We fit sheet handling to flat-bed laser cutters in job shops, about 40 installations a year. Today two people and the hall crane change each sheet while the laser waits. We need an overhead gantry that lifts the cut sheet off the laser's table, lays it on a stack and puts a raw sheet in its place. Sheets are steel, stainless or aluminium, often oiled and stuck to the one below. It works two shifts in metal dust, about 15,000 changes a year. The customer's own fitters service it with stock spares. The hall crane brings and fetches the stacks from above.

The table is given: 2,200 mm wide and 3,700 mm long, with 3 mm slats across its width at a pitch of 75 mm. Their tips stand 935 mm above the floor, with 65 mm free between the slats below the tips. The laser's cabin stands behind the table, and a truck aisle crosses one end.

| Need | Target or limit |
|---|---|
| Sheet | 3,000 × 1,500 mm, 1 to 25 mm thick |
| Raw sheet; cut sheet | 900 kg; 750 kg |
| Stacks | two, 3,000 kg each |
| Sheet change | 90 s |
| Hold on a raw sheet | twice its weight; 5 min without power or air |
| Height in use | 4.2 m |
| Floor from the table's middle, guards included | 8.5 m to the aisle, 4.0 m beyond, 8.5 m in front, 3.1 m behind |
| Installed mass, table included | 8.5 t |
| Supply | 400 V, 8 kW; air at 6 bar |
| Guarding | ISO 13855 and ISO 13857, stop in 0.3 s |
| Build cost | €95,000 |

The designer's answer:

**What the sheet and the slats ask**

A 25 mm steel sheet weighs 3.0 × 1.5 × 0.025 × 7,850 = 883 kg, so 900 kg is a real load. A raw sheet is whole and can be held from above. A cut sheet is loose parts in a skeleton and has to be carried from below. The head therefore needs two tools.

Magnets fail on aluminium and stainless, so raw sheet hangs on suction cups. Twenty-seven cups of 125 mm at −60 kPa hold 27 × 736 N = 19.9 kN against 8.8 kN. They stand on a 455 × 330 grid. A 1 mm steel sheet then overhangs the outer cups' centres by 295 mm and droops about 4 mm. The stems are sprung over 50 mm. One corner cup tilts 25° to peel the top sheet off an oily stack, and a probe checks that only one sheet came. Whether the peel parts every thickness is to be tested.

Cut sheet rides on forks whose tines enter between the slats. A 12 mm tine midway between two slats has 30 mm on each side. Tines 40 mm high at the root, lowered 15 mm under the tips, leave 10 mm below them. One fork reaching 1,500 mm from one side loses to two that meet in the middle. Each of my 40 tines carries 184 N over 785 mm. A bar 40 mm high throughout would bend 184 × 785³ / (8 × 210,000 × 64,000) = 0.8 mm; with the taper to 12 mm at the tip it is about 1.5 mm. At twice the length and load it would be sixteen times as much, 24 mm. So there are two forks of 20 tines, each with an 800 mm stroke. A fixed comb for each fork holds the parts back as the tines withdraw.

**Stacks that a crane can reach**

Fixed stacks under the runway would be out of the crane's reach, so each stack stands on a driven cart that runs out 4,300 mm. That leaves 660 mm between the deck and the cable trough. Loaded, a cart weighs about 3.6 t. Its driven pair carries half of that, and at a friction of 0.15 it can push 2.6 kN, which is what the 0.55 kW gearmotor gives. Rolling at 2% needs 0.7 kN. The carts stand 2,700 mm apart, so an open fork over one passes 225 mm clear of the other's deck.

**The runway and the carriage**

I budget 3.5 t for carriage, head and sheet. Each beam is 240 × 200 mm, welded from 12 mm flanges and a 6 mm web. With half the carriage at the middle of the longest span, 3,900 mm, the moment is 17.2 kN × 3.9 / 4 = 16.8 kN·m. That gives 30 MPa and a sag of 1.5 mm. Each runway is a 6,000 mm and a 4,050 mm length that meet on the third column.

Driving two of the wheels by friction would be cheaper. On oily rails, though, half of 34 kN at 0.1 gives 1.7 kN, and 0.5 m/s² plus rolling needs about 2.4 kN. I use a rack on each beam instead. The gear ring on each driven wheel has the wheel's own 280 mm as its pitch diameter, so it rolls without slip. One 1.5 kW servo at 50:1 sits mid-bridge and gives 2.8 kN at 500 mm/s. Its two half shafts are equal, so they twist alike and keep the ends in step. Only the front rail guides; the rear wheels float 3.5 mm each way.

For the lift I weigh chains against rigid rams. A head on chains swings after every travel move and needs a guide anyway. Two round racks of 100 mm, running in four bronze bushes, guide and lift in one. With 0.2 mm of play and the bushes about 430 mm apart, that play alone lets the cups sway less than 1 mm each way. Head, sheet and friction come to an estimated 1,480 N·m at the lift shaft. The 4 kW gearmotor gives 26.3 × 68 × 0.94 = 1,680 N·m at 134 mm/s. At a pinion's keyway the 60 mm shaft sees 13.1 kN × 149 mm / 18,300 mm³ = 107 MPa in bending. Its fatigue there, with notch and torsion, has to be worked out before release.

Each fork has a 0.75 kW gearmotor and two chains, which pull 3.4 kN. Stripping half a 750 kg sheet at a friction of 0.3 takes 1.1 kN.

**Making forty a year**

The cost aim rules out castings of our own and machined housings. Frames are sawn S235 tube and laser-cut plate, welded, with bought bearing units bolted on. Thin-walled tube also keeps the mass down; blind rivet nuts give most of its screws a full thread. Machining after welding is kept to what must line up, such as axle holes, the forks' rail seats and runner pads, and the rams' seats. The carriage's wheels are turned from 42CrMo4, the carts' from C45. Gears are C45, hobbed and hardened for the two-shift duty. Tines and comb are S355. Cup bars are aluminium tube. Covers, boxes and trough are folded sheet. Motors, travel racks, profile rails, chains, cups, valves and guards are bought, so the customer can buy them too. Guide bushes, round racks, gears and wheels are our own parts and miss the need for stock spares, until we stock them or fit catalogue ones.

**Lines, assembly and service**

Power, bus and air enter through six connectors and a G1/2 coupling on a duct at the far column. They run along a trough on the front beam and through an energy chain to the control box on the bridge. A hanging loop feeds the head.

Columns, ties and beams go up first, then rails, racks and trough, then floor tracks, carts and table. The carriage is built on the ground. Lift bearings and gearbox are dowelled once the backlash is set. The head is bolted to the rams, and the whole is craned onto the runway. For service the head is lowered until the rams' caps rest on buffer rings. Hatches open over the travel gears, and the red covers hang on hooks while their screws are out.

**How it stands against the brief**

- Sheet and loads: 900 kg on the cups and 3,000 kg on each cart are met by calculation: the cups hold 19.9 kN, and a cart's side tubes see 3.3 kN·m / 64,000 mm³ = 52 MPa, its wheel pins 92 MPa. The forks meet 750 kg with about 100 MPa in their saddles, but a fully cut 25 mm steel sheet weighs 883 kg. Above 21 mm, steel has to be unloaded by hand or crane. Loose parts shorter than the 138 mm between two tines can drop through, and so can strips narrower than the 70 mm between the two forks' tips. Parts up to 288 mm long can tip off a single tine. All of these have to stay tagged to the skeleton. Both limits are open until the buyer answers; otherwise the forks must carry 883 kg on closer tines.
- Sheet change: 12.2 m of travel takes 24 s, 2.5 m of lifting 19 s and four fork strokes 17 s. With about 10 s for gripping, peeling and acceleration that is 70 s; to be tested.
- Hold: 2.25 times the weight, met. Each circuit has a 50 l tank. A leak of 2.5 l/min costs 5 kPa a minute, so the sheet hangs 6.6 min; the leak rate is to be tested. If the circuit with five rows fails outright, the other twelve cups hold 8.84 kN, which is no margin. So the forks close under the raw sheet before the bridge travels, where their tines pass 5 mm below a 25 mm sheet, and open again over the table. Whether they clear a bowed one and can catch 900 kg is to be worked out.
- Height: 3,735 mm of 4,200 mm at the top of the lift, met.
- Floor: 8.49 m, 3.66 m, 7.7 m and 2.8 m over the guard posts with their stop buttons and leads, against 8.5, 4.0, 8.5 and 3.1 m, met.
- Mass: I budgeted 6.6 t. The pieces add up to about 7.5 t, without the table's pallets and their drive, which aren't in the model. Whether 8.5 t is kept has to be worked out with their mass, then weighed.
- Supply: the lift and both carts together take 5.1 kW at their shafts. At 80% efficiency and with 0.3 kW for the 24 V supply that is 6.7 kW of 8 kW, met in steady running as long as the controller keeps travel and forks waiting. Starting peaks are to be measured, and so is whether the ejectors hold −60 kPa on 6 bar.
- ISO 13855: 850 + 1,600 × 0.3 = 1,330 mm is asked. The light grid stands 1,510 mm before a cart at its outer chock and 1,445 mm beyond an open fork at the far end, met there. At the aisle end the beams alone would miss: an open fork at the near stop comes within 265 mm, and the first cart's motor passes 1,220 mm from them. So a fixed fence stands outside them along 7.2 m of that end. Where it stops, only the first cart's side comes near, at 1,400 mm, met. The 0.3 s stop is to be tested.
- ISO 13857: the mesh is met, with openings of about 37 mm, which ask 200 mm, and an open fork 365 mm behind at the aisle end. The fence has no gate: whoever goes in passes the light grid, which stops the gantry. At the corner a slot of about 50 mm stays, which asks 850 mm, and the head is over 1 m away. Under the panels a gap of 100 mm would ask 850 mm too, and a lowered fork can come within 750 mm; so the gap is 20 mm, which asks 120 mm. A fence 2,130 mm high would ask 600 mm over its top, and the aisle leaves the raised head only about 415 mm. At 2,220 mm it asks 400 mm, met. Close behind the runway the trucks' ends, whose lower edge is 2,440 mm up, would reach 31 mm past the panels' inner face. So the rear fence stands 640 mm further back, 609 mm clear of them, which still fits the 3.1 m. How it closes against the laser's cabin is to be worked out, and until then the fence as a whole misses.
- Duty: wear of bushes and racks over 15,000 changes a year is to be tested in metal dust. Runners and ball bearings are sealed and the rails scraped, but the racks run open.
- Cost: not costed, so the €95,000 is open until the pieces are priced. Tube and plate frames, bought bearing units and one motor for both rams serve it.

Two more trade-offs remain. One brake holds the head, with only the buffer rings under it. If it slips, the head can crush someone freeing a part, so a second spring brake on the lift shaft has to hold head and sheet alone; its size and room are to be worked out. The model below has neither this brake nor the fence's end at the laser's cabin, and it can't be released without both and the proofs of the forks' catch and the lift shaft's fatigue. And the carts' whole run lies inside the grid, so the gantry stops while someone slings a stack; the buyer has to say whether the laser may wait for that.

design.py (build123d, millimetres) builds the pieces and their assembly, and ends with product, the parts list, where each made piece names the folder of its shop programs. Its other words: bodies: what moves as one, the first standing still; joins: how the copies of a body hold; joints: a tree, each at 0 in the pose drawn; stops: copies that meet at the end of a range; loops: pins that close a linkage; couples: gears, screws, belts and cables; springs: their two ends; cables: drawn only; order: each copy with the way it comes from, and how far; show: about six seconds of the product at work; stands: false if it is held, hung or bolted down; mounted: what a wall, door or bench holds; carries: the load of its use; yearly: how many are made in a year; spec: the ratings, loads, sizes and flows of such a product; drives: what moves each axis; tools: tool points with their payload. Part 1 of 6:

FILE: design.py
"""Overhead gantry that loads 3000 x 1500 sheet into a laser cutter on suction cups and unloads it on two forks."""

import math
from contextlib import contextmanager

from build123d import *


X, Y, Z = Vector(1, 0, 0), Vector(0, 1, 0), Vector(0, 0, 1)
SIDES = (-1, 1)
UP, DOWN = (Align.CENTER, Align.CENTER, Align.MIN), (Align.CENTER, Align.CENTER, Align.MAX)
FROM_X, FROM_Y = (Align.MIN, Align.CENTER, Align.MIN), (Align.CENTER, Align.MIN, Align.MIN)
CLEAR = {4: 4.5, 5: 5.5, 6: 6.6, 8: 9, 10: 11, 12: 13.5, 14: 16, 16: 17.5}  # clearance holes by thread
RIVET = {4: 6.1, 5: 7.1, 6: 9.1, 8: 11.1, 10: 13.1}  # holes for blind rivet nuts, which give thin walls a full thread
KEYS = {25: (8, 7, 4, 3.3), 40: (12, 8, 5, 3.3), 60: (18, 11, 7, 4.4)}  # DIN 6885 by shaft: width, height, depth in the shaft, in the hub
WASHER_M8, WASHER_M12 = (24, 8.4, 2), (24, 13, 2.5)  # ISO 7093 and ISO 7089
VENT = 7  # lets the air out of welded hollows
PLAY, LEAD_IN, PRESS = 0.04, 0.5, 0.015  # come off shafts that slide into their bores, the ends of long bars, and the seats of turning outer rings
FLARE = 3  # the flanges of all wheels open out by this much, so that they ride past a joint in the rail
SHEET_W, SHEET_L = 1500, 3000
PAYLOAD_KG, FORK_LOAD_KG, CART_LOAD_KG = 900, 750, 3000

# Columns and ties
COLUMN_X, RUNWAY_Y = (0, 3050, 5900, 9800), 1850
COLUMN_W, COLUMN_D, COLUMN_WALL = 250, 150, 5
FOOT_W, FOOT_D, FOOT_T, FOOT_BOLTS, GROUT_HOLE = 270, 290, 15, (180, 224), 40
GUSSET_L, GUSSET_H, GUSSET_T, GUSSET_TOE, GUSSET_KNEE, GUSSET_R, GUSSET_PITCH = 430, 480, 5, 12, (85, 70), 150, 125
CAP_T, CAP_BOLT_X, CAP_BOLT_Y = 10, (200, 470), 30  # the column's head plate
TIE_Z, TIE_H, TIE_W, TIE_WALL = 615, 250, 150, 4
TIE_PLATE, TIE_BOLTS = (220, 330, 10), (120, 292)
TIE_L = 2 * RUNWAY_Y - COLUMN_D - 2 * TIE_PLATE[2]

# Runway
BEAM_Z, BEAM_H, BEAM_W, FLANGE_T, WEB_T = 2150, 240, 200, 12, 6
BEAM_ENDS = (-125, 5875, 9925)  # two lengths that meet on the third column
BEAM_TOP, COLUMN_TOP = BEAM_Z + BEAM_H, BEAM_Z - CAP_T
RAIL_W, RAIL_H, RAIL_COUNT, RAIL_SCREWS, RAIL_PITCH, RAIL_COUNTERSINK = 50, 35, 3, 6, 600, 18.5
RAIL_STAGGER = 12  # the rail's screws stand on either side of the web in turn
REAR_RAIL_W = 45  # only the front rail guides; on the rear one the wheels float 3.5 each way
RAIL_L, RAIL_TOP = (BEAM_ENDS[-1] - BEAM_ENDS[0]) / RAIL_COUNT, BEAM_TOP + RAIL_H
STOP_X, STOP_L, STOP_H, STOP_FLAT, STOP_TOE, STOP_GAP, STOP_T = (620, 9180), 290, 200, 110, 40, 60, 10
STOP_FACE, BUFFER, BUFFER_Z = (100, 150, 12), (75, 50, 12, 37), 2515  # buffer: diameter, length, thread and its length
CAM, CAM_X, CAM_Y = (160, 30, 25), 20, 70  # trips the overtravel switch
TROUGH_X, TROUGH_Y, TROUGH_L, TROUGH_W, TROUGH_H, TROUGH_T, TROUGH_COUNT = -75, -2040, 2500, 160, 160, 3, 4
TROUGH_SCREWS, TROUGH_ARM = (1900, 130), (40, 220, 30, 3)
CHAIN_ANCHOR_X = 5625  # one more arm takes the pull of the energy chain's fixed end
TROUGH_Z = BEAM_Z + FLANGE_T + TROUGH_ARM[2]
DUCT_X, DUCT_W, DUCT_D, DUCT_WALL, DUCT_Z, DUCT_TOP, DUCT_CAP_T = 9855, 120, 100, 3, 300, 2090, 8
DUCT_Y, DROP_Y, DROP = -RUNWAY_Y - (COLUMN_D + DUCT_D) / 2, -2000, (100, 50)  # the cables drop out of the trough here
BASE_PLUG_Z, BASE_PLUG_PITCH, BASE_PLUG_HOLE = 400, 190, 32  # six connectors in the duct's far side
STOP_PLUG_X, AIR_INLET_AT, AIR_PORT = -22, (25, -35), (20.96, 1.814)  # in the duct's cap: the connector of button and barriers, and a G1/2 port
BUTTON_Z, BUTTON_SCREWS = 1470, (40, 54)
BUTTON_PLATE, BUTTON_PLATE_Y, POST_BUTTON_Z = (80, 80, 8), -1830, 1150  # more stop buttons, between the carts' lanes and on the mirror posts
BARRIER_Z, BARRIER_L, BARRIER_ANGLE, BARRIER_WALL, BARRIER_SCREWS = (1060, 1680), (220, 80), 60, 5, 56
BARRIER_LENS_Z, REFLECTOR = 32, (30, 60, 2)

# Fence and light grid
FENCE_AT, AISLE_FENCE_AT, FENCE_PITCH, FENCE_PANELS = (-530, 2620), (-560, -4700), 1200, 6  # the first post of each fence; they meet at the rear corner
POST_W, POST_D, POST_H, POST_FOOT, POST_BOLTS = 60, 40, 2220, (60, 160, 10), 120
PANEL_Z, PANEL_H, PANEL_BAR, PANEL_T, PANEL_SCREW_IN, PANEL_SCREW_Z = 20, 2200, 28, 20, 15, (400, 1830)
MESH, WIRE = (40, 40), 3  # keeps an arm out, to ISO 13857
BARRIER_POST_AT, BARRIER_POST = (-420, 1640), (100, 80, 1250)
BARRIER_POST_BEAMS, BARRIER_WINDOW = (300, 700, 1100), (50, 120)  # the heights of three beams to ISO 13855
# ISO 13855 asks 850 + 1600 x 0.3 s = 1330; the beams pass 1510 before a cart at its outer chock and 1445 beyond an open fork at the far stop
GRID_FRONT_Y, GRID_FAR_X, RECEIVER_Y = -7600, 11400, 2700  # two mirror posts and the receiver

# Floor rails and carts
CART_X, CART_GAUGE, CART_BASE, CART_TRAVEL = (1760, 4460), 1380, 2400, 4300
TRACK_Y, TRACK_L, TRACK_T, TRACK_ANCHOR_PITCH = (-4050, -350), 3700, 10, 1700
TRACK_BAR, GUIDE_TRACK_W, GUIDE_ANCHOR_X, PLAIN_TRACK, PLAIN_ANCHOR_X = (30, 20), 170, 62, (-30, 60), 42
PLAIN_BAR_W, CHOCK, CHOCK_LAND = 25, (25, 60, 30), 10  # the right wheels float 4.5 each way; the docked cart stands against chocks
DOCK, DOCK_X, DOCK_BOLTS = (150, 140, 25), 555, (80, 90)
DECK_W, DECK_L, DECK_Z, DECK_T = 1520, 3040, 830, 3
MEMBER_W, MEMBER_H, MEMBER_WALL, MEMBER_Y = 80, 140, 4, (400, CART_BASE / 2, DECK_L / 2 - 40)
MEMBER_Z = DECK_Z - DECK_T - MEMBER_H
LEG_X, LEG_W, LEG_D, LEG_WALL, LEG_Z, LEG_PLATE = 590, 300, 200, 4, 220, (320, 220, 10)
BRACE_W, BRACE_H, BRACE_WALL, BRACE_Z, BRACE_X, BRACE_Y = 60, 80, 3, 250, 700, 1260
CART_WHEEL_D, CART_WHEEL_W, CART_FLANGE_D, CART_GROOVE, CART_HUB = 160, 56, 176, 34, (70, 15)
CART_AXLE_Z = TRACK_T + TRACK_BAR[1] + CART_WHEEL_D / 2
CHOCK_Y = CART_BASE / 2 + round(math.sqrt(CHOCK[2] * (CART_WHEEL_D - CHOCK[2])) + 0.05, 1)
OUTER_CHOCK_Y = TRACK_Y[0] - TRACK_L / 2 + CHOCK_LAND
CART_RUN = -OUTER_CHOCK_Y - CHOCK[1] - CHOCK_Y  # a cart that misses its outer cam runs on as far as this
CHEEK_GAP, CHEEK_T, FRONT_CHEEK, REAR_CHEEK, CART_SENSOR_Y, CART_SENSOR_DOWN = 90, 15, (160, 65), (200, 78), -50, 16  # cheeks: length, depth under the axle
CART_PIN_D, CART_BEARING, CART_WHEEL_BORE, CART_SPACER_D = 25, (25, 52, 15), 46, 32  # 6205
CART_SHAFT_D, STANDOFF_L, CART_WASHER = 40, 56, (36, 5)
CART_PIN, STANDOFF = (CHEEK_GAP + 2 * CHEEK_T - 1, (36, 6), 10), (20, CLEAR[10], STANDOFF_L)  # the pin's length, head and thread
CART_SIDE_SPACER, CART_MIDDLE_SPACER = [(CART_SPACER_D, CART_PIN_D + 1, length) for length in ((CHEEK_GAP - CART_WHEEL_W) / 2, CART_WHEEL_W - 2 * CART_BEARING[2])]
SWITCH_GUARD, SWITCH_GUARD_Z, GUARD_SCREWS = (300, 120, 40, 3), 290, (160, 50, 40)  # stands before the docking switch
SHEET_STOP_Y, SHEET_STOP_W, SHEET_STOP_H, SHEET_STOP_T, SHEET_STOP_TOP, SHEET_STOP_SCREWS = (-1290, 190, 1400), 150, (500, 240), 8, 860, 80
SHEET_STOP_SLOT = (130, 50, 100)  # length, width, middle above the lower end
REEL_Z, REEL_D, REEL_W, REEL_SCREWS, SOCKET_AT, SOCKET = 480, 200, 110, (160, 220), (-380, 1750), (200, 80, 160)
STACK_H, PALLET_Y, PALLET_BATTEN, PALLET_BOARD = 50, 100, (1450, 80, 65), (90, 2200, 22)

# Shuttle table; it is the laser's, and stands fixed here, without the pallets and the drive that exchange them
TABLE_X, TABLE_W, TABLE_L, TABLE_H, TABLE_POST, TABLE_POST_WALL, TABLE_FOOT = 7850, 2200, 3700, 840, 200, 4, (220, 220, 15)
TABLE_SIDE_L = TABLE_L / 2 - TABLE_POST  # each side is two panels
TABLE_WALL_H, TABLE_SIDE_H, TABLE_LIP, TABLE_T, TABLE_INSET, TABLE_SILL, SILL_Z = 480, 700, 60, 3, 10, (150, 100, 3), 255
SLAT_L, SLAT_T, SLAT_TOP, SLAT_Z, SLAT_PITCH, SLAT_COUNT, SLAT_TOOTH = 2150, 3, 935, 845, 75, 48, (50, 25, 3)
CARRIER_X, CARRIER_T, CARRIER_Z, CARRIER_TOP, SLAT_NOTCH, SLOT_PLAY = (-700, 0, 700), 6, 720, 870, 12, 0.4
BEARER, BEARER_Y = (100, 150, 3), 600  # two tubes across, under the carriers: the bed sags 1 under the heaviest sheet

# Bridge; x is measured from the middle of the carriage
CARRIAGE_X = 4460
TRUCK_L, TRUCK_Z, TRUCK_TOP, TRUCK_GAP, TRUCK_T, TRUCK_END_T, TRUCK_LIP, TRUCK_ARCH = 1750, 2440, 2930, 196, 8, 15, 15, (420, 330, 70)
TRUCK_W, TRUCK_H, TRUCK_END = TRUCK_GAP + 2 * TRUCK_T, TRUCK_TOP - TRUCK_T - TRUCK_Z, TRUCK_L / 2 + TRUCK_END_T
HATCH, HATCH_OPENING, HATCH_SCREWS, CROSS_PAD = (380, 230, 3), (320, 186), (350, 140), (190, 110, 15)  # over the travel gears
TRAVEL = [x - side * (TRUCK_END + BUFFER[1]) - CARRIAGE_X for side, x in zip(SIDES, STOP_X)]
GIRDER_W, GIRDER_H, GIRDER_WALL, GIRDER_Z = 150, 300, 5, 2455
GIRDER_X, GIRDER_L, GIRDER_TOP = (TRUCK_L - GIRDER_W) / 2, 2 * RUNWAY_Y - TRUCK_W, GIRDER_Z + GIRDER_H
GIRDER_IN = GIRDER_X - GIRDER_W / 2
WHEEL_X, WHEEL_D, WHEEL_W, WHEEL_FLANGE_D, WHEEL_GROOVE, WHEEL_BORE = 625, 280, 76, 296, 52, 70
WHEEL_BOSS, WHEEL_SPIGOT, RING_PCD, RING_SCREWS, AXLE_WASHER = (200, 6), (130, 36), 170, 6, (56, 6)
WHEEL_Z, AXLE_D, WHEEL_BEARING, WHEEL_SPACER_D = RAIL_TOP + WHEEL_D / 2, 40, (40, 80, 18), 50  # 6208
TRAVEL_MODULE, RING_TEETH, PINION_TEETH, GEAR_W, PINION_HUB, BACKLASH = 4, 70, 40, 38, (70, 25), 0.3
RING_BACKLASH = 0.6  # the rack may lie 0.8 high on the welded beam
GEAR_Y = WHEEL_W / 2 + WHEEL_BOSS[1]  # from the rail outward to the gears
WHEEL_STACK = (-TRUCK_GAP / 2, -WHEEL_W / 2, WHEEL_BEARING[2] - WHEEL_W / 2, GEAR_Y + WHEEL_SPIGOT[1] - WHEEL_BEARING[2], GEAR_Y + WHEEL_SPIGOT[1], TRUCK_GAP / 2)
WHEEL_SPACERS = [(WHEEL_SPACER_D, AXLE_D + 1, end - start) for start, end in zip(WHEEL_STACK[::2], WHEEL_STACK[1::2])]
WHEEL_AXLE = (TRUCK_W - 1, (56, 8), 12)  # length, head, thread
CROSS_SHAFT_Z, CROSS_SHAFT_D, SHAFT_GAP, SHAFT_HOLE = WHEEL_Z + TRAVEL_MODULE * (RING_TEETH + PINION_TEETH) / 2, 40, 4, 20
RACK_W, RACK_TEETH, RACK_COUNT, RACK_SCREWS, RACK_SCREW_PITCH, RACK_SEAT = 39, 160, 4, 5, 400, 20  # teeth and screws of each length
RACK_PITCH, RACK_Y = math.pi * TRAVEL_MODULE, GEAR_Y + GEAR_W / 2
RACK_L, RACK_START = RACK_TEETH * RACK_PITCH, CARRIAGE_X + WHEEL_X - (2 * RACK_TEETH - 2.5) * RACK_PITCH
HOOK_X, HOOK, HOOK_GAP, HOOK_SCREWS, HOOK_SCREW_Z, HOOK_HOLE = 480, (80, 40, 150, 8), 1.5, 44, 2480, 11  # set to their gap in wide holes
SCRAPER, SCRAPER_SCREWS, SCRAPER_SLOT, SCRAPER_Z, TRUCK_SENSOR_Z = (60, 48, 3), 36, 12, 2460, 2484
SWITCH_BOX, SWITCH_BOX_AT = (64, 90, 40), (87, 2585)  # joins a travel switch to its cable, on the truck's end
BRACKET_T, BRACKET_Z = 10, GIRDER_Z + 2 * GIRDER_WALL  # carries the travel gearmotor, welded over the girder's whole side
TOW_L, TOW_W, TOW_T, TOW_BACK, TOW_FRONT, TOW_SCREW_X, TOW_SCREW_DOWN, TOW_SLOT = 400, 170, 4, 70, (630, 228), (220, 350), 45, (140, 60, 100)
LINK_W, LINK_H, LINK_WALL, LINK_PITCH, LOOP_R, LOOP_X, CHAIN_END, CHAIN_SCREWS = 110, 65, 8, 70, 230, -1525, (60, 1200), (30, 70)
TOW_Z, ANCHOR_BLOCK = TROUGH_Z + TROUGH_T + 2 * LOOP_R + TOW_T, (60, 17, 40, 6)

# Lift
LIFT = (-420, 285)  # from buffer to buffer; the last sheet on a cart's deck lies at -410
LIFT_SENSOR_X, LIFT_FLAG = -40, (40, 80, 5)  # the flag trips the upper limit switch 25 before the end
SWITCH_POST, LOWER_SWITCH_LEAD = (40, 30), 5  # a ram's cap trips the lower limit switch this much before the end
RAM_D, RAM_Y, YOKE_TOP, RAM_TOP, RAM_SCREWS, RAM_GAPS = 100, 190, 2100, 3420, 50, (-19, 26)
RAM_SEAT, RAM_CAP, LIFT_BUFFER = (100.5, 2), (130, 20), (130, 102, 58)  # pilot in the yoke; caps and buffer rings end the lift
RAM_Z = YOKE_TOP - RAM_SEAT[1]
DOWEL, UNIT_DOWELS, GEARBOX_DOWELS = (8, 30), (154, 35), 256  # hold the lift's bearings and gearbox where the backlash was set
LIFT_MODULE, LIFT_TEETH, LIFT_GEAR_W, LIFT_HUB, LIFT_SHAFT_D, LIFT_SHAFT_Z = 6, 20, 60, (96, 25), 60, 2790
RAM_PITCH_X, RAM_ROOT_R = RAM_D / 2 - LIFT_MODULE, 1
LIFT_SHAFT_X = RAM_PITCH_X + LIFT_MODULE * LIFT_TEETH / 2
WEB_Y, GEARBOX_WEB_Y, LIFT_T, HUMP, HUMP_RUN, WEB_WINDOW = 300, -944, 10, (-130, 270, 2940), 150, (260, 130, 400)
GUIDE_W, GUIDE_T, GUIDE_TOP = 200, 20, 2930
BUSH_D, BUSH_L, BUSH_FLANGE, BUSH_PCD, BUSH_SCREWS, BUSH_PLAY, BUSH_SEAT_PLAY = 120, 70, (170, 12), 146, 4, 0.2, 0.15
GREASE_GROOVE, GREASE_WAY, NIPPLE_DEPTH = (4, 1.5), 3.5, 10  # the groove's width and depth, the way to it, and the depth of the nipple's hole

# Boxes: width, height, depth
CASE_T, CASE_LIP, CASE_SCREW_IN, MOUNT_IN, MOUNT_T, MOUNT_GAP, GLAND_HOLE, GLAND_PITCH, GLANDS = 2, 30, 16, 35, 4, 10, 25.5, 70, 8
BOX, BOX_AT, BOX_GLAND_DEPTH, BOX_FOOT_X, BOX_FOOT, BOX_FOOT_Y = (760, 420, 300), (-15, -1500, 3200), 180, 335, (80, 360, 60, 4), -1700
BOX_SCREW_DEPTHS, PLUGS, PLUG_X, PLUG_PITCH, PLUG_Z, PLUG_SCREWS, PLUG_OPENING = (60, 240), 6, -140, 92, 30, (32, 104), (34, 82)
HINGE, HINGE_PIN, HINGE_PITCH = (12, 60), (7, 22), 260
SPARE_ENTRY = (110, -85)  # a plugged cable entry, from the middle of the box's near side
CABINET, CABINET_AT, CABINET_GLAND_DEPTH = (850, 490, 180), (-1155, -1300, 1625), 95
DEVICES = {"Lift inverter": (110, 220, 200), "Servo drive": (70, 220, 200), "Fork inverter": (70, 170, 150), "Power supply": (60, 125, 125),
           "Safety relay": (45, 100, 115), "Contactor": (45, 80, 95), "Bus module": (130, 70, 70), "Terminal strip": (250, 50, 50),
           "Circuit breaker": (54, 85, 70), "Ejector": (40, 170, 120), "Peel valve": (30, 120, 110)}
BOX_DEVICES = [("Lift inverter", -255, 45), ("Servo drive", -140, 45), ("Fork inverter", -50, 70), ("Fork inverter", 35, 70), ("Power supply", 115, 90),
               ("Safety relay", 180, 100), ("Contactor", 240, 110), ("Contactor", 295, 110), ("Circuit breaker", -65, -110),
               ("Bus module", -180, -125), ("Terminal strip", 130, -125)]
CABINET_DEVICES = [*[("Ejector", 35 + GLAND_PITCH * k, -20) for k in range(4)], ("Peel valve", -35, -20), ("Bus module", -210, 60), ("Terminal strip", -210, -120)]
FILTER, FILTER_T, FILTER_OPENING, FILTER_PITCH, FILTER_DEPTHS = 150, 12, 125, 210, (55, 20)  # filter fan and outlet in the box's far side
DEVICE_EAR = 7  # from a device's body to its screws
RESISTOR, RESISTOR_X, AIR_UNIT, AIR_UNIT_Y, MAIN_VALVE, SENSOR_BOX, SENSOR_BOX_AT = (320, 130, 150), -690, (130, 170, 220), -1410, (70, 120, 190), (200, 270, 120), (830, 1545)
SENSOR, SENSOR_SCREWS, SENSOR_GAP = (34, 10, 64, 14), 20, 5  # width, length behind and before the screws, thickness
BOX_EARTH, LID_EARTH, BRIDGE_EARTH, HEAD_EARTH, FRAME_EARTH, CART_EARTH_Z = (0, 110), (300, 120), (-120, -1840), (-620, -1178), (-90, 200), 300
LOOP_CABLES, LOOP_PITCH, LOOP_Y, LOOP_CLAMP, LOOP_CLAMP_AXIS, LOOP_CLAMP_AT = (10, 10, 10, 12, 4), 14, -1223, (30, 120, 60), 40, (2600, -510)

# Head frame
HEAD_Z, HEAD_H, HEAD_W, HEAD_WALL, HEAD_Y, HEAD_L, SPINE_X, END_PLATE = 1390, 200, 100, 4, 1155, 3298, 150, (130, 240, 8)
HEAD_TOP, HEAD_IN, HEAD_OUT = HEAD_Z + HEAD_H, HEAD_Y - HEAD_W / 2, HEAD_Y + HEAD_W / 2
YOKE_POST, YOKE_WALL, YOKE_Y, YOKE = 80, 5, 165, (400, 520, 15)
YOKE_CLAMP_HOLES = (300, 120)  # hold the plate while its seats are milled
STRUT, STRUT_WALL, END_STRUT_Z, COMB_STRUT, COMB_STRUT_Z = 60, 3, 1522, (60, 100, 4), 1400
COVER_L, COVER_H, COVER_D, COVER_T, COVER_Z, COVER_SCREW_Z = 3150, 430, 70, 2, 1340, (1440, 1540)
COVER_X, END_PLATE_Z = HEAD_L / 2 + END_PLATE[2] + COVER_T, 1380
COVER_HOOK = (60, 20, 20, 3)  # with its screws out, a cover hangs on the end plates by two of these
HANGER, HANGER_WALL, HANGER_W, HANGER_SCREW_Z, CABINET_HANGER_X = 130, 8, 60, (1625, 1695), 250
PROBE_Y, PROBE_D, PROBE_L, PROBE_SCREWS = 1280, 60, 150, 76

# Suction cups
CUP_X, CUP_ROWS, ROW_PITCH, CUP_D, CUP_Z, CUP_H, PORT = (-455, 0, 455), 9, 330, 125, 1240, 40, (13.16, 1.337)  # ports G1/4
ROW_Y = [(k - (CUP_ROWS - 1) / 2) * ROW_PITCH for k in range(CUP_ROWS)]
BAR_L, BAR_W, BAR_H, BAR_WALL, SHORT_BAR_END, DRIVER_HOLE = 1300, 60, 100, 3, 215, 15
BAR_TOP, STUB_L = HEAD_TOP + BAR_H, ROW_Y[-1] + BAR_W / 2 - HEAD_OUT
SLEEVE_D, SLEEVE_H, SPIGOT_D, SPIGOT_L, SPIGOT_THREAD, RING_NUT = 56, 200, 35, 115, 18, (52, 8)  # KM7, M35 x 1.5
SLEEVE_RELIEF, SLEEVE_RELIEF_L = 21, 60  # the lower end of the bore stands clear of the stem
STEM_D, STEM_BORE, STEM_L, STEM_THREAD, STEM_STROKE, STEM_PLAY, FINE_PITCH, PORT_DEPTH = 20, 10, 645, 42, 50, 0.1, 1.5, 12
SPRING_D, SPRING_WIRE, SPRING_COILS, SPRING_FREE, STOP_TUBE = 33, 3, 30, 330, (25, 2)
SPRING_L = BAR_TOP - SPIGOT_L - CUP_Z - CUP_H
VALVE_X, VALVE_BLOCK, VALVE_PITCH, VALVE_SCREWS, BYPASS_X = -275, (130, 56, 45), 40, 144, (-385, -185)
# Two vacuum circuits serve the rows in turn. Each has a tank of 50 l: at a leak of 2.5 l/min the heaviest sheet hangs 6.6 minutes without air or power
TANK_D, TANK_L, TANK_AXIS, TANK_Z, TANK_FOOT, TANK_SCREWS = 200, 1800, 118, 1485, (180, 100, 4), (1900, 60)
TANK_OUTLET, TANK_INLETS, TANK_NIPPLE = 825, (450, 540), (20, 15)
ELBOW_AXIS, ELBOW_REACH = 15.5, 23.5

# Peel cup; its bellows follow the sheet's slope and take up the arm's outward swing. The cylinder's pressure is set by the sheet's thickness,
# so that it stalls at 400 N on the cup, which grips with 736 N
PEEL_ANGLE, PEEL_PIVOT, PEEL_EYE, PEEL_ANCHOR_X = 25, (290, 1318), (380, 1530), -20
PEEL_BLOCK_L, PEEL_T, PEEL_PIN_D, PEEL_BOSS, PEEL_BUSH, PEEL_HANGER_T, PEEL_HANGER_Z = 110, 8, 16, (34, 59), (22, 16), 10, (1405, 1520)
STUD_D, STUD_BODY, EYE_W, CYLINDER = 12, (22, 29), 16, (54, 40, 25, 230)  # cylinder: cap, bore, and the ends of its body
PEEL_PIN_HEAD, PIN_TIP, CLIP_PLAY, BUSH_PRESS = (24, 4), 3, 0.1, 0.04
CYLINDER_L = PEEL_EYE[0] - PEEL_ANCHOR_X
PEEL_STROKE = round(CYLINDER_L - ((Vector(PEEL_EYE) - Vector(PEEL_PIVOT)).rotate(Axis.Z, PEEL_ANGLE) + Vector(PEEL_PIVOT) - Vector(PEEL_ANCHOR_X, PEEL_EYE[1])).length, 1)

# Forks, drawn closed, on the +x side
# A closed fork's beam stands clear of its comb, and its tips of the other fork's, by more than its buffers give
FORK_STROKE, FORK_X, FORK_W, FORK_H, FORK_WALL, FORK_L = 800, 865, 100, 60, 5, 2920
TINES, TINE_PITCH, TINE_T, TINE_TOP, TINE_H, TINE_TIP, TINE_SCREWS = 20, 2 * SLAT_PITCH, 12, 1210, 40, (35, 12), 68
TINE_HOLE, TINE_DRIVER_HOLE, TINE_POINT = 6.4, 11, (4, 15)  # a tip can stray 5; it is ground to this width, at this angle, and finds its slot from 11 off
TINE_Y = [(k - (TINES - 1) / 2) * TINE_PITCH for k in range(TINES)]
SEAT_W, SEAT_T, SEAT_SHOULDER, GUIDE_RAIL_W = 40, 12, 3, 28
GUIDE_RAIL_X, GUIDE_RAIL_L, GUIDE_RAIL_PITCH, GUIDE_RAIL_SCREWS = 1060, 1160, 80, 15
RUNNER_X, RUNNER_L, RUNNER_H, RUNNER_SCREWS, RUNNER_THREAD = (590, 750), 98, 45, 40, 12  # profile rail size 30
RUNNER_PAD, FORK_BUFFER = (240, 60, 5), (30, 50, 8, 8)  # buffer: diameter, length, thread and its length
SADDLE_X, SADDLE_Y, SADDLE_T, SADDLE_EAR = (540, FORK_X + FORK_W / 2), (1088, 1215), 20, (80, 1295)
SADDLE_TOP = HEAD_Z - SEAT_T - RUNNER_H - RUNNER_PAD[2]
DOG, DOG_X, FORK_SWITCH_LEAD = (40, 25, 40), 568, 10  # a block on the saddle meets the buffers, and trips the switches this much before each end
DOG_ENDS = (DOG_X - DOG[0] / 2, DOG_X + DOG[0] / 2 + FORK_STROKE)
FORK_SENSOR_X = [round(x - side * FORK_SWITCH_LEAD) for side, x in zip(SIDES, DOG_ENDS)]
FORK_SENSOR_Z = SADDLE_TOP + DOG[2] + SENSOR_GAP + SENSOR[2]
FORK_LUG, FORK_LUG_EYE, FORK_LUG_AT = (50, 170, 15), 18, (1103, 1352)  # carries a buffer beside the way of the runners
FORK_Z = SADDLE_TOP - SADDLE_T - FORK_H
COMB_X, COMB_T, COMB_L, COMB_Z, COMB_WING, COMB_BACK, COMB_SLOT, COMB_NOTCH = 780, 8, 2900, 1180, 1295, (2160, 1492), 26, (20, 1250)
COMB_SCREWS, COMB_PITCH, COMB_SCREW_Z = 6, 400, (1420, 1480)
FORK_SHAFT_X, FORK_SHAFT_Z, FORK_SHAFT_D, PAD = 1560, 1450, 25, (150, 90, 15)
CHAIN_PITCH, CHAIN_LINKS, CHAIN_ROLLER, CHAIN_H, CHAIN_IN, CHAIN_W, CHAIN_Y = 15.875, 140, 10.16, 14.7, 9.65, 16.6, 1265  # 10B-1
SPROCKET_TEETH, SPROCKET_OD, SPROCKET_T, SPROCKET_HUB, SPROCKET_L, IDLER = 15, 83, 9.1, 57, 30, (16.2, 26, 18)
SPROCKET_R, CHAIN_C = CHAIN_PITCH / 2 / math.sin(math.pi / SPROCKET_TEETH), (CHAIN_LINKS - SPROCKET_TEETH) * CHAIN_PITCH / 2
IDLER_PAD, IDLER_SLIDE, IDLER_SCREWS, TAKE_UP = (180, 60, 15), (180, 50, 10), 124, 8  # the slide tensions the chain, 8 each way
IDLER_POST_D, IDLER_POST_CONE, IDLER_POST_L = 32, 4, CHAIN_Y - IDLER[2] / 2 - HEAD_OUT - IDLER_PAD[2] - IDLER_SLIDE[2]
CLAMP_X, CLAMP = 690, (50, 45)
ATTACHMENT, ATTACHMENT_SCREWS, ATTACHMENT_DROP = (30, 47.6, 1.6), (15.9, 31.8), 10.3  # attachment link K2 for 10B-1
CLAMP_H = round(FORK_SHAFT_Z - SPROCKET_R - ATTACHMENT_DROP - SADDLE_TOP, 1)

# Bought units
# gearmotors: box, width along the shaft, bore, flange, its thickness, bolt spacing, bolt, motor diameter, where the motor starts and ends
TRAVEL_MOTOR = (130, 140, CROSS_SHAFT_D, 180, 12, 150, 10, 126, 150, 420)
LIFT_MOTOR = (220, 220, LIFT_SHAFT_D, 290, 20, 252, 16, 220, 340, 880)
FORK_MOTOR = (96, 110, FORK_SHAFT_D, 140, 10, 116, 8, 140, 100, 400)
CART_MOTOR = (110, 120, CART_SHAFT_D, 160, 12, 132, 10, 140, 110, 390)
# flanged bearing units: bore, length, hub, bolt spacing, flange, height of the housing, of the inner ring, its diameter, its grub screws
UCFL205, UCFL208, UCF212 = (25, 130, 68, 99, 14, 27, 35.8, 33.7, 6), (40, 175, 100, 144, 15, 36, 51.2, 51.8, 8), (60, 175, 136, 143, 20, 48, 68.7, 75.6, 10)
# grease nipple DIN 71412 B, M6
GREASE_NIPPLE_D = 6  # thread, major diameter
GREASE_NIPPLE_DEEP = 5.5  # length of the thread
GREASE_NIPPLE_AF = 9  # hexagon, across flats
GREASE_NIPPLE_BODY = 8  # height of the hexagon
GREASE_NIPPLE_ANGLE = 45  # the head's lean from the thread's axis
GREASE_NIPPLE_Z = 4.5  # height at which the head's axis leaves the thread's
GREASE_NIPPLE_OUT = 5.0  # along the head's axis to its foot
GREASE_NIPPLE_HEAD = 6.5  # diameter of the head's bead, which the coupler grips
UNIT_BOLT_WAY = 17.5  # lets a bolt's tip pass the wall behind a tapped pad
GRUB_WAYS = [Y.rotate(Axis.Z, side * 60) for side in SIDES]

# Shafts: their ends in the product, and each key as its middle and its length
CROSS_SHAFT = (SHAFT_GAP, 2024, [(37, 50), (RUNWAY_Y + 49, 50)])
LIFT_SHAFT = (-1180, 385, [(-1065, 160), (10 - RAM_Y, 70), (RAM_Y - 10, 70)])
FORK_SHAFT = (SHAFT_GAP, 1294, [(30, 40), (CHAIN_Y + 11, 25)])
CART_SHAFT = (-930, 805, [(-865, 50), (-CART_GAUGE / 2, 50), (CART_GAUGE / 2, 50)])


# ================================================================ shared features

def hollow(w, h, wall):
    """The section of a cold-formed rectangular tube."""
    with BuildSketch() as section:
        RectangleRounded(w, h, 2 * wall)
        RectangleRounded(w - 2 * wall, h - 2 * wall, wall, mode=Mode.SUBTRACT)
    return section.sketch


def tube_x(length, w, h, wall):
    """A tube along x that lies on z = 0."""
    return extrude(Plane.YZ * Pos(0, h / 2) * hollow(w, h, wall), amount=length / 2, both=True, mode=Mode.PRIVATE)


def tube_y(length, w, h, wall):
    """A tube along y that lies on z = 0."""
    return extrude(Plane.XZ * Pos(0, h / 2) * hollow(w, h, wall), amount=length / 2, both=True, mode=Mode.PRIVATE)


def angle(length, w, h, wall):
    """An angle along x with its heel on the axis."""
    with BuildSketch(Plane.YZ) as section:
        Polygon((0, 0), (w, 0), (w, wall), (wall, wall), (wall, h), (0, h), align=None)
    return extrude(section.sketch, amount=length / 2, both=True, mode=Mode.PRIVATE)


def channel(length, w, h, t, lip=0):
    """Sheet folded to a U along x, at a radius of one thickness, with its edges turned in by lip."""
    with BuildSketch(Plane.YZ) as section:
        depth = h if lip else h + 4 * t
        with Locations((0, depth / 2)):
            RectangleRounded(w, depth, 2 * t)
            RectangleRounded(w - 2 * t, depth - 2 * t, t, mode=Mode.SUBTRACT)
        with Locations((0, h - t if lip else h)):
            Rectangle(w - 2 * lip, 4 * t, align=(Align.CENTER, Align.MIN), mode=Mode.SUBTRACT)
    return extrude(section.sketch, amount=length / 2, both=True, mode=Mode.PRIVATE)


def holes(d, spots, way=-Z, depth=50):
    """Round holes that start at the spots and run along way."""
    return [Solid.make_cylinder(d / 2, depth, Plane(spot, z_dir=way)) for spot in spots]


def grid(a, b, x=0, y=0):
    """The four corners of a pattern a by b."""
    return [(x + i * a / 2, y + j * b / 2) for i in SIDES for j in SIDES]


def pair(a, x=0, y=0):
    return [(x + i * a / 2, y) for i in SIDES]


def row(count, pitch):
    return [(k - (count - 1) / 2) * pitch for k in range(count)]


def circle_of(count, d):
    return [(d / 2 * math.cos(a), d / 2 * math.sin(a)) for a in (2 * math.pi * (k + 0.5) / count for k in range(count))]


def blank(outline, t, *patterns):
    """A flat piece: its outline, and round holes as (diameter, spots)."""
    with BuildPart() as flat:
        with BuildSketch():
            add(outline)
            for d, spots in patterns:
                with Locations(*spots):
                    Circle(d / 2, mode=Mode.SUBTRACT)
        extrude(amount=t)
    return flat.part


def outline(points, rounded=(), radius=0):
    """A polygon, with the listed corners rounded."""
    with BuildSketch() as shape:
        Polygon(*points, align=None)
        if rounded:
            fillet([shape.vertices().sort_by_distance(Vector(points[k]))[0] for k in rounded], radius)
    return shape.sketch


def panel(w, h, radius=4, x=0, y=0):
    with BuildSketch() as shape:
        with Locations((x, y)):
            RectangleRounded(w, h, radius)
    return shape.sketch


def turned(*profile):
    """A round piece from its half section, as (diameter, z)."""
    with BuildPart() as piece:
        with BuildSketch(Plane.XZ):
            Polygon(*[(d / 2, z) for d, z in profile], align=None)
        revolve(axis=Axis.Z)
    return piece.part


def ring(outside, bore, length):
    return turned((bore, 0), (outside, 0), (outside, length), (bore, length))


def gear_section(module, teeth, backlash=BACKLASH):
    """Involute teeth of 20 degrees, one of them on +x, with the root fillets that the hob's rounded tips leave."""
    pitch, pressure, nose = module * teeth / 2, math.radians(20), 0.2 * module
    base, tip, depth, width = pitch * math.cos(pressure), pitch + module, 1.25 * module - nose, (math.pi * module / 2 - backlash) / 2
    involute = lambda a: math.tan(a) - a
    polar = lambda r, a: Vector(r * math.cos(a), r * math.sin(a))
    rolled = lambda a: math.degrees((width + depth * (math.tan(pressure) + math.tan(a)) + nose / math.cos(pressure)) / pitch)
    root = [Vector(pitch - depth - nose * math.cos(a), -depth * math.tan(a) - nose * math.sin(a)).rotate(Axis.Z, rolled(a))
            for a in map(math.radians, (0, 20, 40, 55, 65, 70))]
    radii = [root[-1].length + (tip - root[-1].length) * (k / 5) ** 1.5 for k in range(1, 6)]
    flank = root[-1:] + [polar(r, width / pitch + involute(pressure) - involute(math.acos(base / r))) for r in radii]
    other, step = lambda p: Vector(p.X, -p.Y), 360 / teeth
    tooth = [Edge.make_spline(points) for curve in (root, flank) for points in (curve, [other(p) for p in curve])]
    tooth += [Edge.make_three_point_arc(other(flank[-1]), (tip, 0), flank[-1]),
              Edge.make_three_point_arc(root[0], polar(root[0].length, math.pi / teeth), other(root[0]).rotate(Axis.Z, step))]
    return Face(Wire([edge.rotate(Axis.Z, step * k) for k in range(teeth) for edge in tooth]))


def rack_gap(module):
    """One gap of a rack: x along the pitch line, y toward the tips."""
    half, slope = math.pi * module / 4, math.tan(math.radians(20))
    return [(side * (half + y * slope), y) for side, y in ((-1, 1.1 * module), (-1, -1.25 * module), (1, -1.25 * module), (1, 1.1 * module))]


def keyed_bore(d, length):
    """A hub's bore with its keyway on +x."""
    width, _, _, depth = KEYS[d]
    with BuildSketch() as section:
        Circle(d / 2)
        Rectangle(d / 2 + depth, width, align=(Align.MIN, Align.CENTER))
    return extrude(section.sketch, amount=length, both=True, mode=Mode.PRIVATE)


def shaft(d, start, end, keys):
    """Bright bar along z with its keyways on +x."""
    width, _, depth, _ = KEYS[d]
    with BuildPart() as bar:
        Cylinder(d / 2, end - start, align=UP)
        chamfer(bar.edges().filter_by(GeomType.CIRCLE), LEAD_IN)
        with BuildSketch(Plane.YZ.offset(d / 2 - depth)):
            for middle, length in keys:
                with Locations((0, middle - start)):
                    SlotOverall(length, width, rotation=90)
        extrude(amount=depth, mode=Mode.SUBTRACT)
    return bar.part


def axle(d, length, head, thread):
    """A fixed axle, z = 0 under its head; a screw and a washer on the tapped end clamp the stack."""
    d, (head_d, head_h), depth = d - PLAY, head, 2.5 * thread
    return turned((0, head_h), (head_d - 2, head_h), (head_d, head_h - 1), (head_d, 0), (d, 0), (d, 1 - length), (d - 2, -length),
                  (thread, -length), (thread, depth - length), (0, depth - length))


# ================================================================ columns and runway

def make_end_column():
    with BuildPart() as column:
        extrude(hollow(COLUMN_W, COLUMN_D, COLUMN_WALL), amount=COLUMN_TOP - FOOT_T)
    return column.part


def make_inner_column():
    with BuildPart() as column:
        add(make_end_column())
        add(holes(RIVET[10], [(x, COLUMN_D / 2, z) for x, z in grid(*TIE_BOLTS, y=TIE_Z - FOOT_T)], -Y, 10), mode=Mode.SUBTRACT)
    return column.part


def make_foot_plate():
    return blank(panel(FOOT_W, FOOT_D, 10), FOOT_T, (CLEAR[16], grid(*FOOT_BOLTS)), (GROUT_HOLE, [(0, 0)]))


def cap_bolts(sides):
    return [(side * x, y * CAP_BOLT_Y) for side in sides for x in CAP_BOLT_X for y in SIDES]


def make_end_cap_plate():
    reach = COLUMN_W / 2 + GUSSET_L
    return blank(panel(reach + FOOT_W / 2, BEAM_W, x=(reach - FOOT_W / 2) / 2), CAP_T, (CLEAR[16], cap_bolts([1])))


def make_inner_cap_plate():
    return blank(panel(COLUMN_W + 2 * GUSSET_L, BEAM_W), CAP_T, (CLEAR[16], cap_bolts(SIDES)))


def make_gusset():
    knee = (GUSSET_KNEE[0], -GUSSET_KNEE[1])
    return blank(outline([(0, 0), (0, -GUSSET_H), (GUSSET_TOE, -GUSSET_H), knee, (GUSSET_L, -GUSSET_TOE), (GUSSET_L, 0)], [3], GUSSET_R), GUSSET_T)


def make_tie():
    with BuildPart() as tie:
        add(tube_y(TIE_L, TIE_W, TIE_H, TIE_WALL))
    return tie.part


def make_tie_plate():
    return blank(panel(*TIE_PLATE[:2]), TIE_PLATE[2], (CLEAR[10], grid(*TIE_BOLTS)), (GROUT_HOLE, [(0, 0)]))


def rail_screws(side, middle=0):
    return [(middle + x, side * (-1) ** k * RAIL_STAGGER) for k, x in enumerate(row(RAIL_SCREWS, RAIL_PITCH))]


RAIL_MIDDLES = [BEAM_ENDS[0] + (k + 0.5) * RAIL_L for k in range(RAIL_COUNT)]
RACK_MIDDLES = [RACK_START + (k + 0.5) * RACK_L for k in range(RACK_COUNT)]
RAIL_SCREW_SPOTS = [spot for middle in RAIL_MIDDLES for spot in rail_screws(1, middle)]
RACK_SCREW_X = [middle + x for middle in RACK_MIDDLES for x in row(RACK_SCREWS, RACK_SCREW_PITCH)]
GUSSET_SIDES = ([1], SIDES, SIDES, [-1])
CAP_BOLT_SPOTS = [(column + x, y) for column, sides in zip(COLUMN_X, GUSSET_SIDES) for x, y in cap_bolts(sides)]


def beam_flat(length_no, w, h, *patterns):
    """One flat of a beam; it starts at x = 0 and takes those holes of the runway that fall on it."""
    start, end = BEAM_ENDS[length_no:length_no + 2]
    with BuildPart() as flat:
        Box(end - start, w, h, align=FROM_X)
        for d, spots in patterns:
            add(holes(d, [(x - start, y, h) for x, y in spots if start < x < end]), mode=Mode.SUBTRACT)
    return flat.part


def top_flange(length_no):
    """It is tapped once the beams are welded, straightened and butted, through rails and racks that are clamped on in line."""
    return beam_flat(length_no, BEAM_W, FLANGE_T, (8, RAIL_SCREW_SPOTS), (8, [(x, RACK_Y) for x in RACK_SCREW_X]))


def make_long_top_flange():
    return top_flange(0)


def make_short_top_flange():
    return top_flange(1)


def make_long_bottom_flange():
    return beam_flat(0, BEAM_W, FLANGE_T, (CLEAR[16], CAP_BOLT_SPOTS))


def make_short_bottom_flange():
    return beam_flat(1, BEAM_W, FLANGE_T, (CLEAR[16], CAP_BOLT_SPOTS))


def make_long_web():
    return beam_flat(0, WEB_T, BEAM_H - 2 * FLANGE_T)


def make_short_web():
    return beam_flat(1, WEB_T, BEAM_H - 2 * FLANGE_T)


def running_rail(w, side):
    with BuildPart() as rail:
        Box(RAIL_L, w, RAIL_H, align=UP)
        with Locations(*[(x, y, RAIL_H) for x, y in rail_screws(side)]):
            CounterSinkHole(CLEAR[8] / 2, RAIL_COUNTERSINK / 2, counter_sink_angle=90)  # ISO 10642 M8, just under the tread
    return rail.part


def make_front_rail():
    return running_rail(RAIL_W, -1)


def make_rear_rail():
    return running_rail(REAR_RAIL_W, 1)


def make_stop_cheek():
    return blank(outline([(0, 0), (STOP_L, 0), (STOP_L, STOP_TOE), (STOP_FLAT, STOP_H), (0, STOP_H)], [2, 3], 40), STOP_T)


def make_stop_face():
    return blank(panel(*STOP_FACE[:2]), STOP_FACE[2], (BUFFER[2], [(0, 0)]))


def make_limit_cam():
    with BuildPart() as cam:
        Box(*CAM, align=UP)
    return cam.part


def make_trough():
    with BuildPart() as trough:
        add(channel(TROUGH_L, TROUGH_W, TROUGH_H, TROUGH_T))
        add(holes(CLEAR[5], [(x, y, TROUGH_T) for x, y in grid(*TROUGH_SCREWS)]), mode=Mode.SUBTRACT)
    return trough.part


TROUGH_MIDDLES = [TROUGH_X + (k + 0.5) * TROUGH_L for k in range(TROUGH_COUNT)]


def make_anchor_trough():
    with BuildPart() as trough:
        add(make_trough())
        add(holes(CLEAR[5], [(CHAIN_ANCHOR_X - TROUGH_MIDDLES[2], y, TROUGH_T) for y, _ in pair(TROUGH_SCREWS[1])]), mode=Mode.SUBTRACT)
    return trough.part


def make_end_trough():
    with BuildPart() as trough:
        add(make_trough())
        extrude(panel(*DROP, 10, DUCT_X - TROUGH_MIDDLES[-1], DROP_Y - TROUGH_Y), amount=TROUGH_T, mode=Mode.SUBTRACT)
    return trough.part


def make_trough_arm():
    w, length, h, wall = TROUGH_ARM
    with BuildPart() as arm:
        add(tube_y(length, w, h, wall))
        add(holes(RIVET[5], [(0, (TROUGH_W - length + side * TROUGH_SCREWS[1]) / 2, h) for side in SIDES], depth=2 * wall), mode=Mode.SUBTRACT)
    return arm.part


def diagonal(a, b, x=0, y=0):
    """Two opposite corners of a pattern a by b."""
    return grid(a, b, x, y)[::3]


BASE_PLUG_HEIGHTS = [BASE_PLUG_Z + k * BASE_PLUG_PITCH for k in range(PLUGS)]


def make_duct():
    with BuildPart() as duct:
        extrude(hollow(DUCT_W, DUCT_D, DUCT_WALL), amount=DUCT_TOP - DUCT_Z)
        add(holes(RIVET[4], [(x, -DUCT_D / 2, z) for x, z in diagonal(*BUTTON_SCREWS, y=BUTTON_Z - DUCT_Z)], Y, 10), mode=Mode.SUBTRACT)
        add(holes(15, [(0, -DUCT_D / 2, BUTTON_Z - DUCT_Z)], Y, 10), mode=Mode.SUBTRACT)
        for height in BASE_PLUG_HEIGHTS:
            add(holes(BASE_PLUG_HOLE, [(DUCT_W / 2, 0, height - DUCT_Z)], -X, 10), mode=Mode.SUBTRACT)
            add(holes(RIVET[4], [(DUCT_W / 2, y, z) for y, z in diagonal(*PLUG_SCREWS, y=height - DUCT_Z)], -X, 10), mode=Mode.SUBTRACT)
    return duct.part


def make_duct_cap():
    shape = panel(DUCT_D, DUCT_W + 10, 6) - panel(*PLUG_OPENING, x=STOP_PLUG_X)
    return blank(shape, DUCT_CAP_T, (4, diagonal(*PLUG_SCREWS, STOP_PLUG_X)), (AIR_PORT[0], [AIR_INLET_AT]))


def barrier_bracket(length):
    with BuildPart() as bracket:
        add(angle(length, BARRIER_ANGLE, BARRIER_ANGLE, BARRIER_WALL))
        add(holes(4, [(x, y, BARRIER_WALL) for x, y in pair(BARRIER_SCREWS, y=0.6 * BARRIER_ANGLE)]), mode=Mode.SUBTRACT)
    return bracket.part


def make_long_barrier_bracket():
    return barrier_bracket(BARRIER_L[0])


def make_short_barrier_bracket():
    return barrier_bracket(BARRIER_L[1])


def make_button_plate():
    return blank(panel(*BUTTON_PLATE[:2]), BUTTON_PLATE[2], (4, diagonal(*BUTTON_SCREWS)))


# ================================================================ floor rails and carts

GUIDE_ANCHORS = [(side * GUIDE_ANCHOR_X, y) for side in SIDES for y in row(3, TRACK_ANCHOR_PITCH)]
PLAIN_ANCHORS = [(PLAIN_ANCHOR_X, y) for y in row(3, TRACK_ANCHOR_PITCH)]


def make_guide_track():
    with BuildPart() as track:
        Box(GUIDE_TRACK_W, TRACK_L, TRACK_T, align=UP)
        with Locations(*GUIDE_ANCHORS):
            Hole(CLEAR[10] / 2)
    return track.part


def make_plain_track():
    with BuildPart() as track:
        with Locations((PLAIN_TRACK[0], 0)):
            Box(PLAIN_TRACK[1] - PLAIN_TRACK[0], TRACK_L, TRACK_T, align=FROM_X)
        with Locations(*PLAIN_ANCHORS):
            Hole(CLEAR[10] / 2)
    return track.part


def make_guide_bar():
    with BuildPart() as bar:
        Box(TRACK_BAR[0], TRACK_L, TRACK_BAR[1], align=UP)
    return bar.part


def make_plain_bar():
    with BuildPart() as bar:
        Box(PLAIN_BAR_W, TRACK_L, TRACK_BAR[1], align=UP)
    return bar.part


def make_chock():
    with BuildPart() as chock:
        Box(*CHOCK, align=FROM_Y)
    return chock.part


def make_docking_cam():
    with BuildPart() as cam:
        Box(*DOCK, align=UP)
        with Locations(*diagonal(*DOCK_BOLTS)):
            Hole(CLEAR[10] / 2)
    return cam.part


def make_deck():
    return blank(panel(DECK_W - 4 * MEMBER_WALL, DECK_L - 4 * MEMBER_WALL), DECK_T)


def make_cart_side():
    with BuildPart() as side:
        add(tube_y(DECK_L, MEMBER_W, MEMBER_H, MEMBER_WALL))
        spots = [(-MEMBER_W / 2, y, z) for stop in SHEET_STOP_Y for y, z in pair(SHEET_STOP_SCREWS, stop, MEMBER_H / 2)]
        add(holes(RIVET[8], spots, X, 10), mode=Mode.SUBTRACT)
    return side.part


def vented(tube, wall):
    """A tube that lies on z = 0, with a vent in its underside."""
    with BuildPart() as piece:
        add(tube)
        add(holes(VENT, [(0, 0, 0)], Z, 2 * wall), mode=Mode.SUBTRACT)
    return piece.part


def make_cart_member():
    return vented(tube_x(DECK_W - 2 * MEMBER_W, MEMBER_W, MEMBER_H, MEMBER_WALL), MEMBER_WALL)


def make_cross_brace():
    return vented(tube_x(2 * LEG_X - LEG_W, BRACE_W, BRACE_H, BRACE_WALL), BRACE_WALL)


def make_long_brace():
    return vented(tube_y(CART_BASE - LEG_D, BRACE_W, BRACE_H, BRACE_WALL), BRACE_WALL)


def make_cart_leg():
    with BuildPart() as leg:
        extrude(hollow(LEG_W, LEG_D, LEG_WALL), amount=MEMBER_Z - LEG_PLATE[2] - LEG_Z)
        add(holes(RIVET[8], [(LEG_W / 2, y, z) for y, z in diagonal(*REEL_SCREWS, y=REEL_Z - LEG_Z)], -X, 10), mode=Mode.SUBTRACT)
    return leg.part


def make_leg_plate():
    return blank(panel(*LEG_PLATE[:2], 10), LEG_PLATE[2])


def cheek(length, depth, radius):
    top = LEG_Z - LEG_PLATE[2] - CART_AXLE_Z
    return outline([(-length / 2, -depth), (length / 2, -depth), (length / 2, top), (-length / 2, top)], [0, 1], radius)

def make_front_cheek():
    return blank(cheek(*FRONT_CHEEK, 40), CHEEK_T, (CART_PIN_D, [(0, 0)]), (4, pair(SENSOR_SCREWS, CART_SENSOR_Y, -CART_SENSOR_DOWN)))


def make_rear_cheek():
    """Open below, so that the axle comes in with its wheels and inner bearings on it."""
    slot = Pos(0, -REAR_CHEEK[1]) * SlotCenterToCenter(2 * REAR_CHEEK[1], CART_SHAFT_D + SHAFT_HOLE, rotation=90)
    return blank(cheek(*REAR_CHEEK, 8) - slot, CHEEK_T, (14, pair(UCFL208[3])), (10, grid(CART_MOTOR[5], CART_MOTOR[5])))


def tread(d, flange_d, width, groove):
    """The rim of a double-flanged wheel, from -z to +z."""
    half = [(flange_d - 2, width / 2), (flange_d, width / 2 - 1), (flange_d, groove / 2 + FLARE), (d, groove / 2)]
    return [(a, -z) for a, z in half] + half[::-1]


def bearing_seats(bearing, bore, low, high):
    """A hub's bore from +z to -z, with a chamfered seat and a shoulder at each end."""
    d, width = bearing[1] - PRESS, bearing[2]
    return [(d + 2, high), (d, high - 1), (d, high - width), (bore, high - width), (bore, low + width), (d, low + width), (d, low + 1), (d + 2, low)]


def make_cart_wheel():
    half = CART_WHEEL_W / 2
    return turned(*tread(CART_WHEEL_D, CART_FLANGE_D, CART_WHEEL_W, CART_GROOVE), *bearing_seats(CART_BEARING, CART_WHEEL_BORE, -half, half))


def make_cart_drive_wheel():
    (hub_d, hub_l), half = CART_HUB, CART_WHEEL_W / 2
    with BuildPart() as wheel:
        add(turned(*tread(CART_WHEEL_D, CART_FLANGE_D, CART_WHEEL_W, CART_GROOVE), (hub_d, half), (hub_d, half + hub_l - 1), (hub_d - 2, half + hub_l),
                   (CART_SHAFT_D + 2, half + hub_l), (CART_SHAFT_D, half + hub_l - 1), (CART_SHAFT_D, 1 - half), (CART_SHAFT_D + 2, -half)))
        add(keyed_bore(CART_SHAFT_D, CART_WHEEL_W), mode=Mode.SUBTRACT)
        add(holes(6, [(-hub_d / 2, 0, half + hub_l / 2)], X, hub_d / 2), mode=Mode.SUBTRACT)
    return wheel.part


def make_cart_pin():
    return axle(CART_PIN_D, *CART_PIN)


def make_cart_pin_washer():
    return blank(Circle(CART_WASHER[0] / 2), CART_WASHER[1], (CLEAR[10], [(0, 0)]))


def make_cart_side_spacer():
    return ring(*CART_SIDE_SPACER)


def make_cart_middle_spacer():
    return ring(*CART_MIDDLE_SPACER)


def make_cart_shaft():
    return shaft(CART_SHAFT_D, *CART_SHAFT)


def make_motor_standoff():
    return ring(*STANDOFF)


GUARD_SCREW_SPOTS = grid(*GUARD_SCREWS)


def make_switch_guard():
    """Lies on its back; +x is up."""
    with BuildPart() as guard:
        add(channel(*SWITCH_GUARD))
        add(holes(CLEAR[5], [(x, y, SWITCH_GUARD[3]) for x, y in GUARD_SCREW_SPOTS]), mode=Mode.SUBTRACT)
    return guard.part


def sheet_stop(height, slot):
    """Squares the stack on the deck; its origin lies between the screws."""
    top = SHEET_STOP_TOP - MEMBER_Z - MEMBER_H / 2
    shape = panel(SHEET_STOP_W, height, 30, y=top - height / 2)
    if slot:
        shape -= Pos(0, top - height + slot[2]) * SlotOverall(*slot[:2], rotation=90)
    return blank(shape, SHEET_STOP_T, (CLEAR[8], pair(SHEET_STOP_SCREWS)))


def make_long_sheet_stop():
    return sheet_stop(SHEET_STOP_H[0], SHEET_STOP_SLOT)


def make_short_sheet_stop():
    return sheet_stop(SHEET_STOP_H[1], None)


# ================================================================ shuttle table

def make_table_post():
    with BuildPart() as post:
        extrude(hollow(TABLE_POST, TABLE_POST, TABLE_POST_WALL), amount=TABLE_H - TABLE_FOOT[2])
    return post.part


def make_table_foot():
    return blank(panel(*TABLE_FOOT[:2], 10), TABLE_FOOT[2], (CLEAR[16], [(0, 0)]))


def make_table_end():
    with BuildPart() as wall:
        add(channel(TABLE_W - 2 * TABLE_POST, TABLE_WALL_H, TABLE_LIP, TABLE_T))
    return wall.part


def make_table_side():
    with BuildPart() as wall:
        add(channel(TABLE_SIDE_L, TABLE_SIDE_H, TABLE_LIP, TABLE_T))
    return wall.part


def make_table_sill():
    return vented(tube_x(TABLE_W - 2 * TABLE_POST, *TABLE_SILL), TABLE_SILL[2])


def make_table_bearer():
    return vented(tube_x(TABLE_W - 2 * (TABLE_INSET + TABLE_T), *BEARER), BEARER[2])


def make_slat_carrier():
    """Its ends pass under the lips of the end walls and butt on their webs."""
    wall = TABLE_L / 2 - TABLE_INSET
    web, lip, under = wall - TABLE_T, wall - TABLE_LIP - 4, TABLE_H - 3 * TABLE_T
    half = [(lip, CARRIER_TOP), (lip, under), (web, under), (web, CARRIER_Z)]
    with BuildPart() as carrier:
        with BuildSketch():
            Polygon(*[(-x, z - TABLE_H) for x, z in half], *[(x, z - TABLE_H) for x, z in half[::-1]], align=None)
            with Locations(*[(y, SLAT_Z + SLAT_NOTCH - TABLE_H) for y in row(SLAT_COUNT, SLAT_PITCH)]):
                Rectangle(SLAT_T + SLOT_PLAY, 100, align=(Align.CENTER, Align.MIN), mode=Mode.SUBTRACT)
        extrude(amount=CARRIER_T)
    return carrier.part


def make_slat():
    (pitch, depth, land), top = SLAT_TOOTH, SLAT_TOP - SLAT_Z
    teeth = [point for x in row(round(SLAT_L / pitch), pitch)[::-1] for point in ((x + pitch / 2, top - depth), (x + land / 2, top), (x - land / 2, top))]
    with BuildPart() as slat:
        with BuildSketch():
            Polygon((-SLAT_L / 2, 0), (SLAT_L / 2, 0), *teeth, (-SLAT_L / 2, top - depth), align=None)
            with Locations(*[(x, 0) for x in CARRIER_X]):
                Rectangle(CARRIER_T + SLOT_PLAY, 2 * SLAT_NOTCH, mode=Mode.SUBTRACT)
        extrude(amount=SLAT_T)
    return slat.part


# ================================================================ bridge and travel drive

def truck_side(*patterns):
    """A side of an end truck, with its origin on the lower edge, in the middle."""
    foot, crown, rise = TRUCK_ARCH
    shape = outline([(-TRUCK_L / 2, 0), (-foot, 0), (-crown, rise), (crown, rise), (foot, 0), (TRUCK_L / 2, 0), (TRUCK_L / 2, TRUCK_H), (-TRUCK_L / 2, TRUCK_H)], [2, 3], 60)
    return blank(shape, TRUCK_T, (AXLE_D, pair(2 * WHEEL_X, y=WHEEL_Z - TRUCK_Z)), (CROSS_SHAFT_D + SHAFT_HOLE, [(WHEEL_X, CROSS_SHAFT_Z - TRUCK_Z)]), *patterns)


CROSS_BEARING_HOLES = (UNIT_BOLT_WAY, pair(UCFL208[3], WHEEL_X, CROSS_SHAFT_Z - TRUCK_Z))
LIFT_SHAFT_WAY = (LIFT_SHAFT_D + SHAFT_HOLE, [(LIFT_SHAFT_X, LIFT_SHAFT_Z - TRUCK_Z)])  # the lift shaft goes in through the rear truck


def make_front_truck_side():
    return truck_side(CROSS_BEARING_HOLES, (8, [(x, TOW_Z - TOW_SCREW_DOWN - TRUCK_Z) for x in TOW_SCREW_X]))
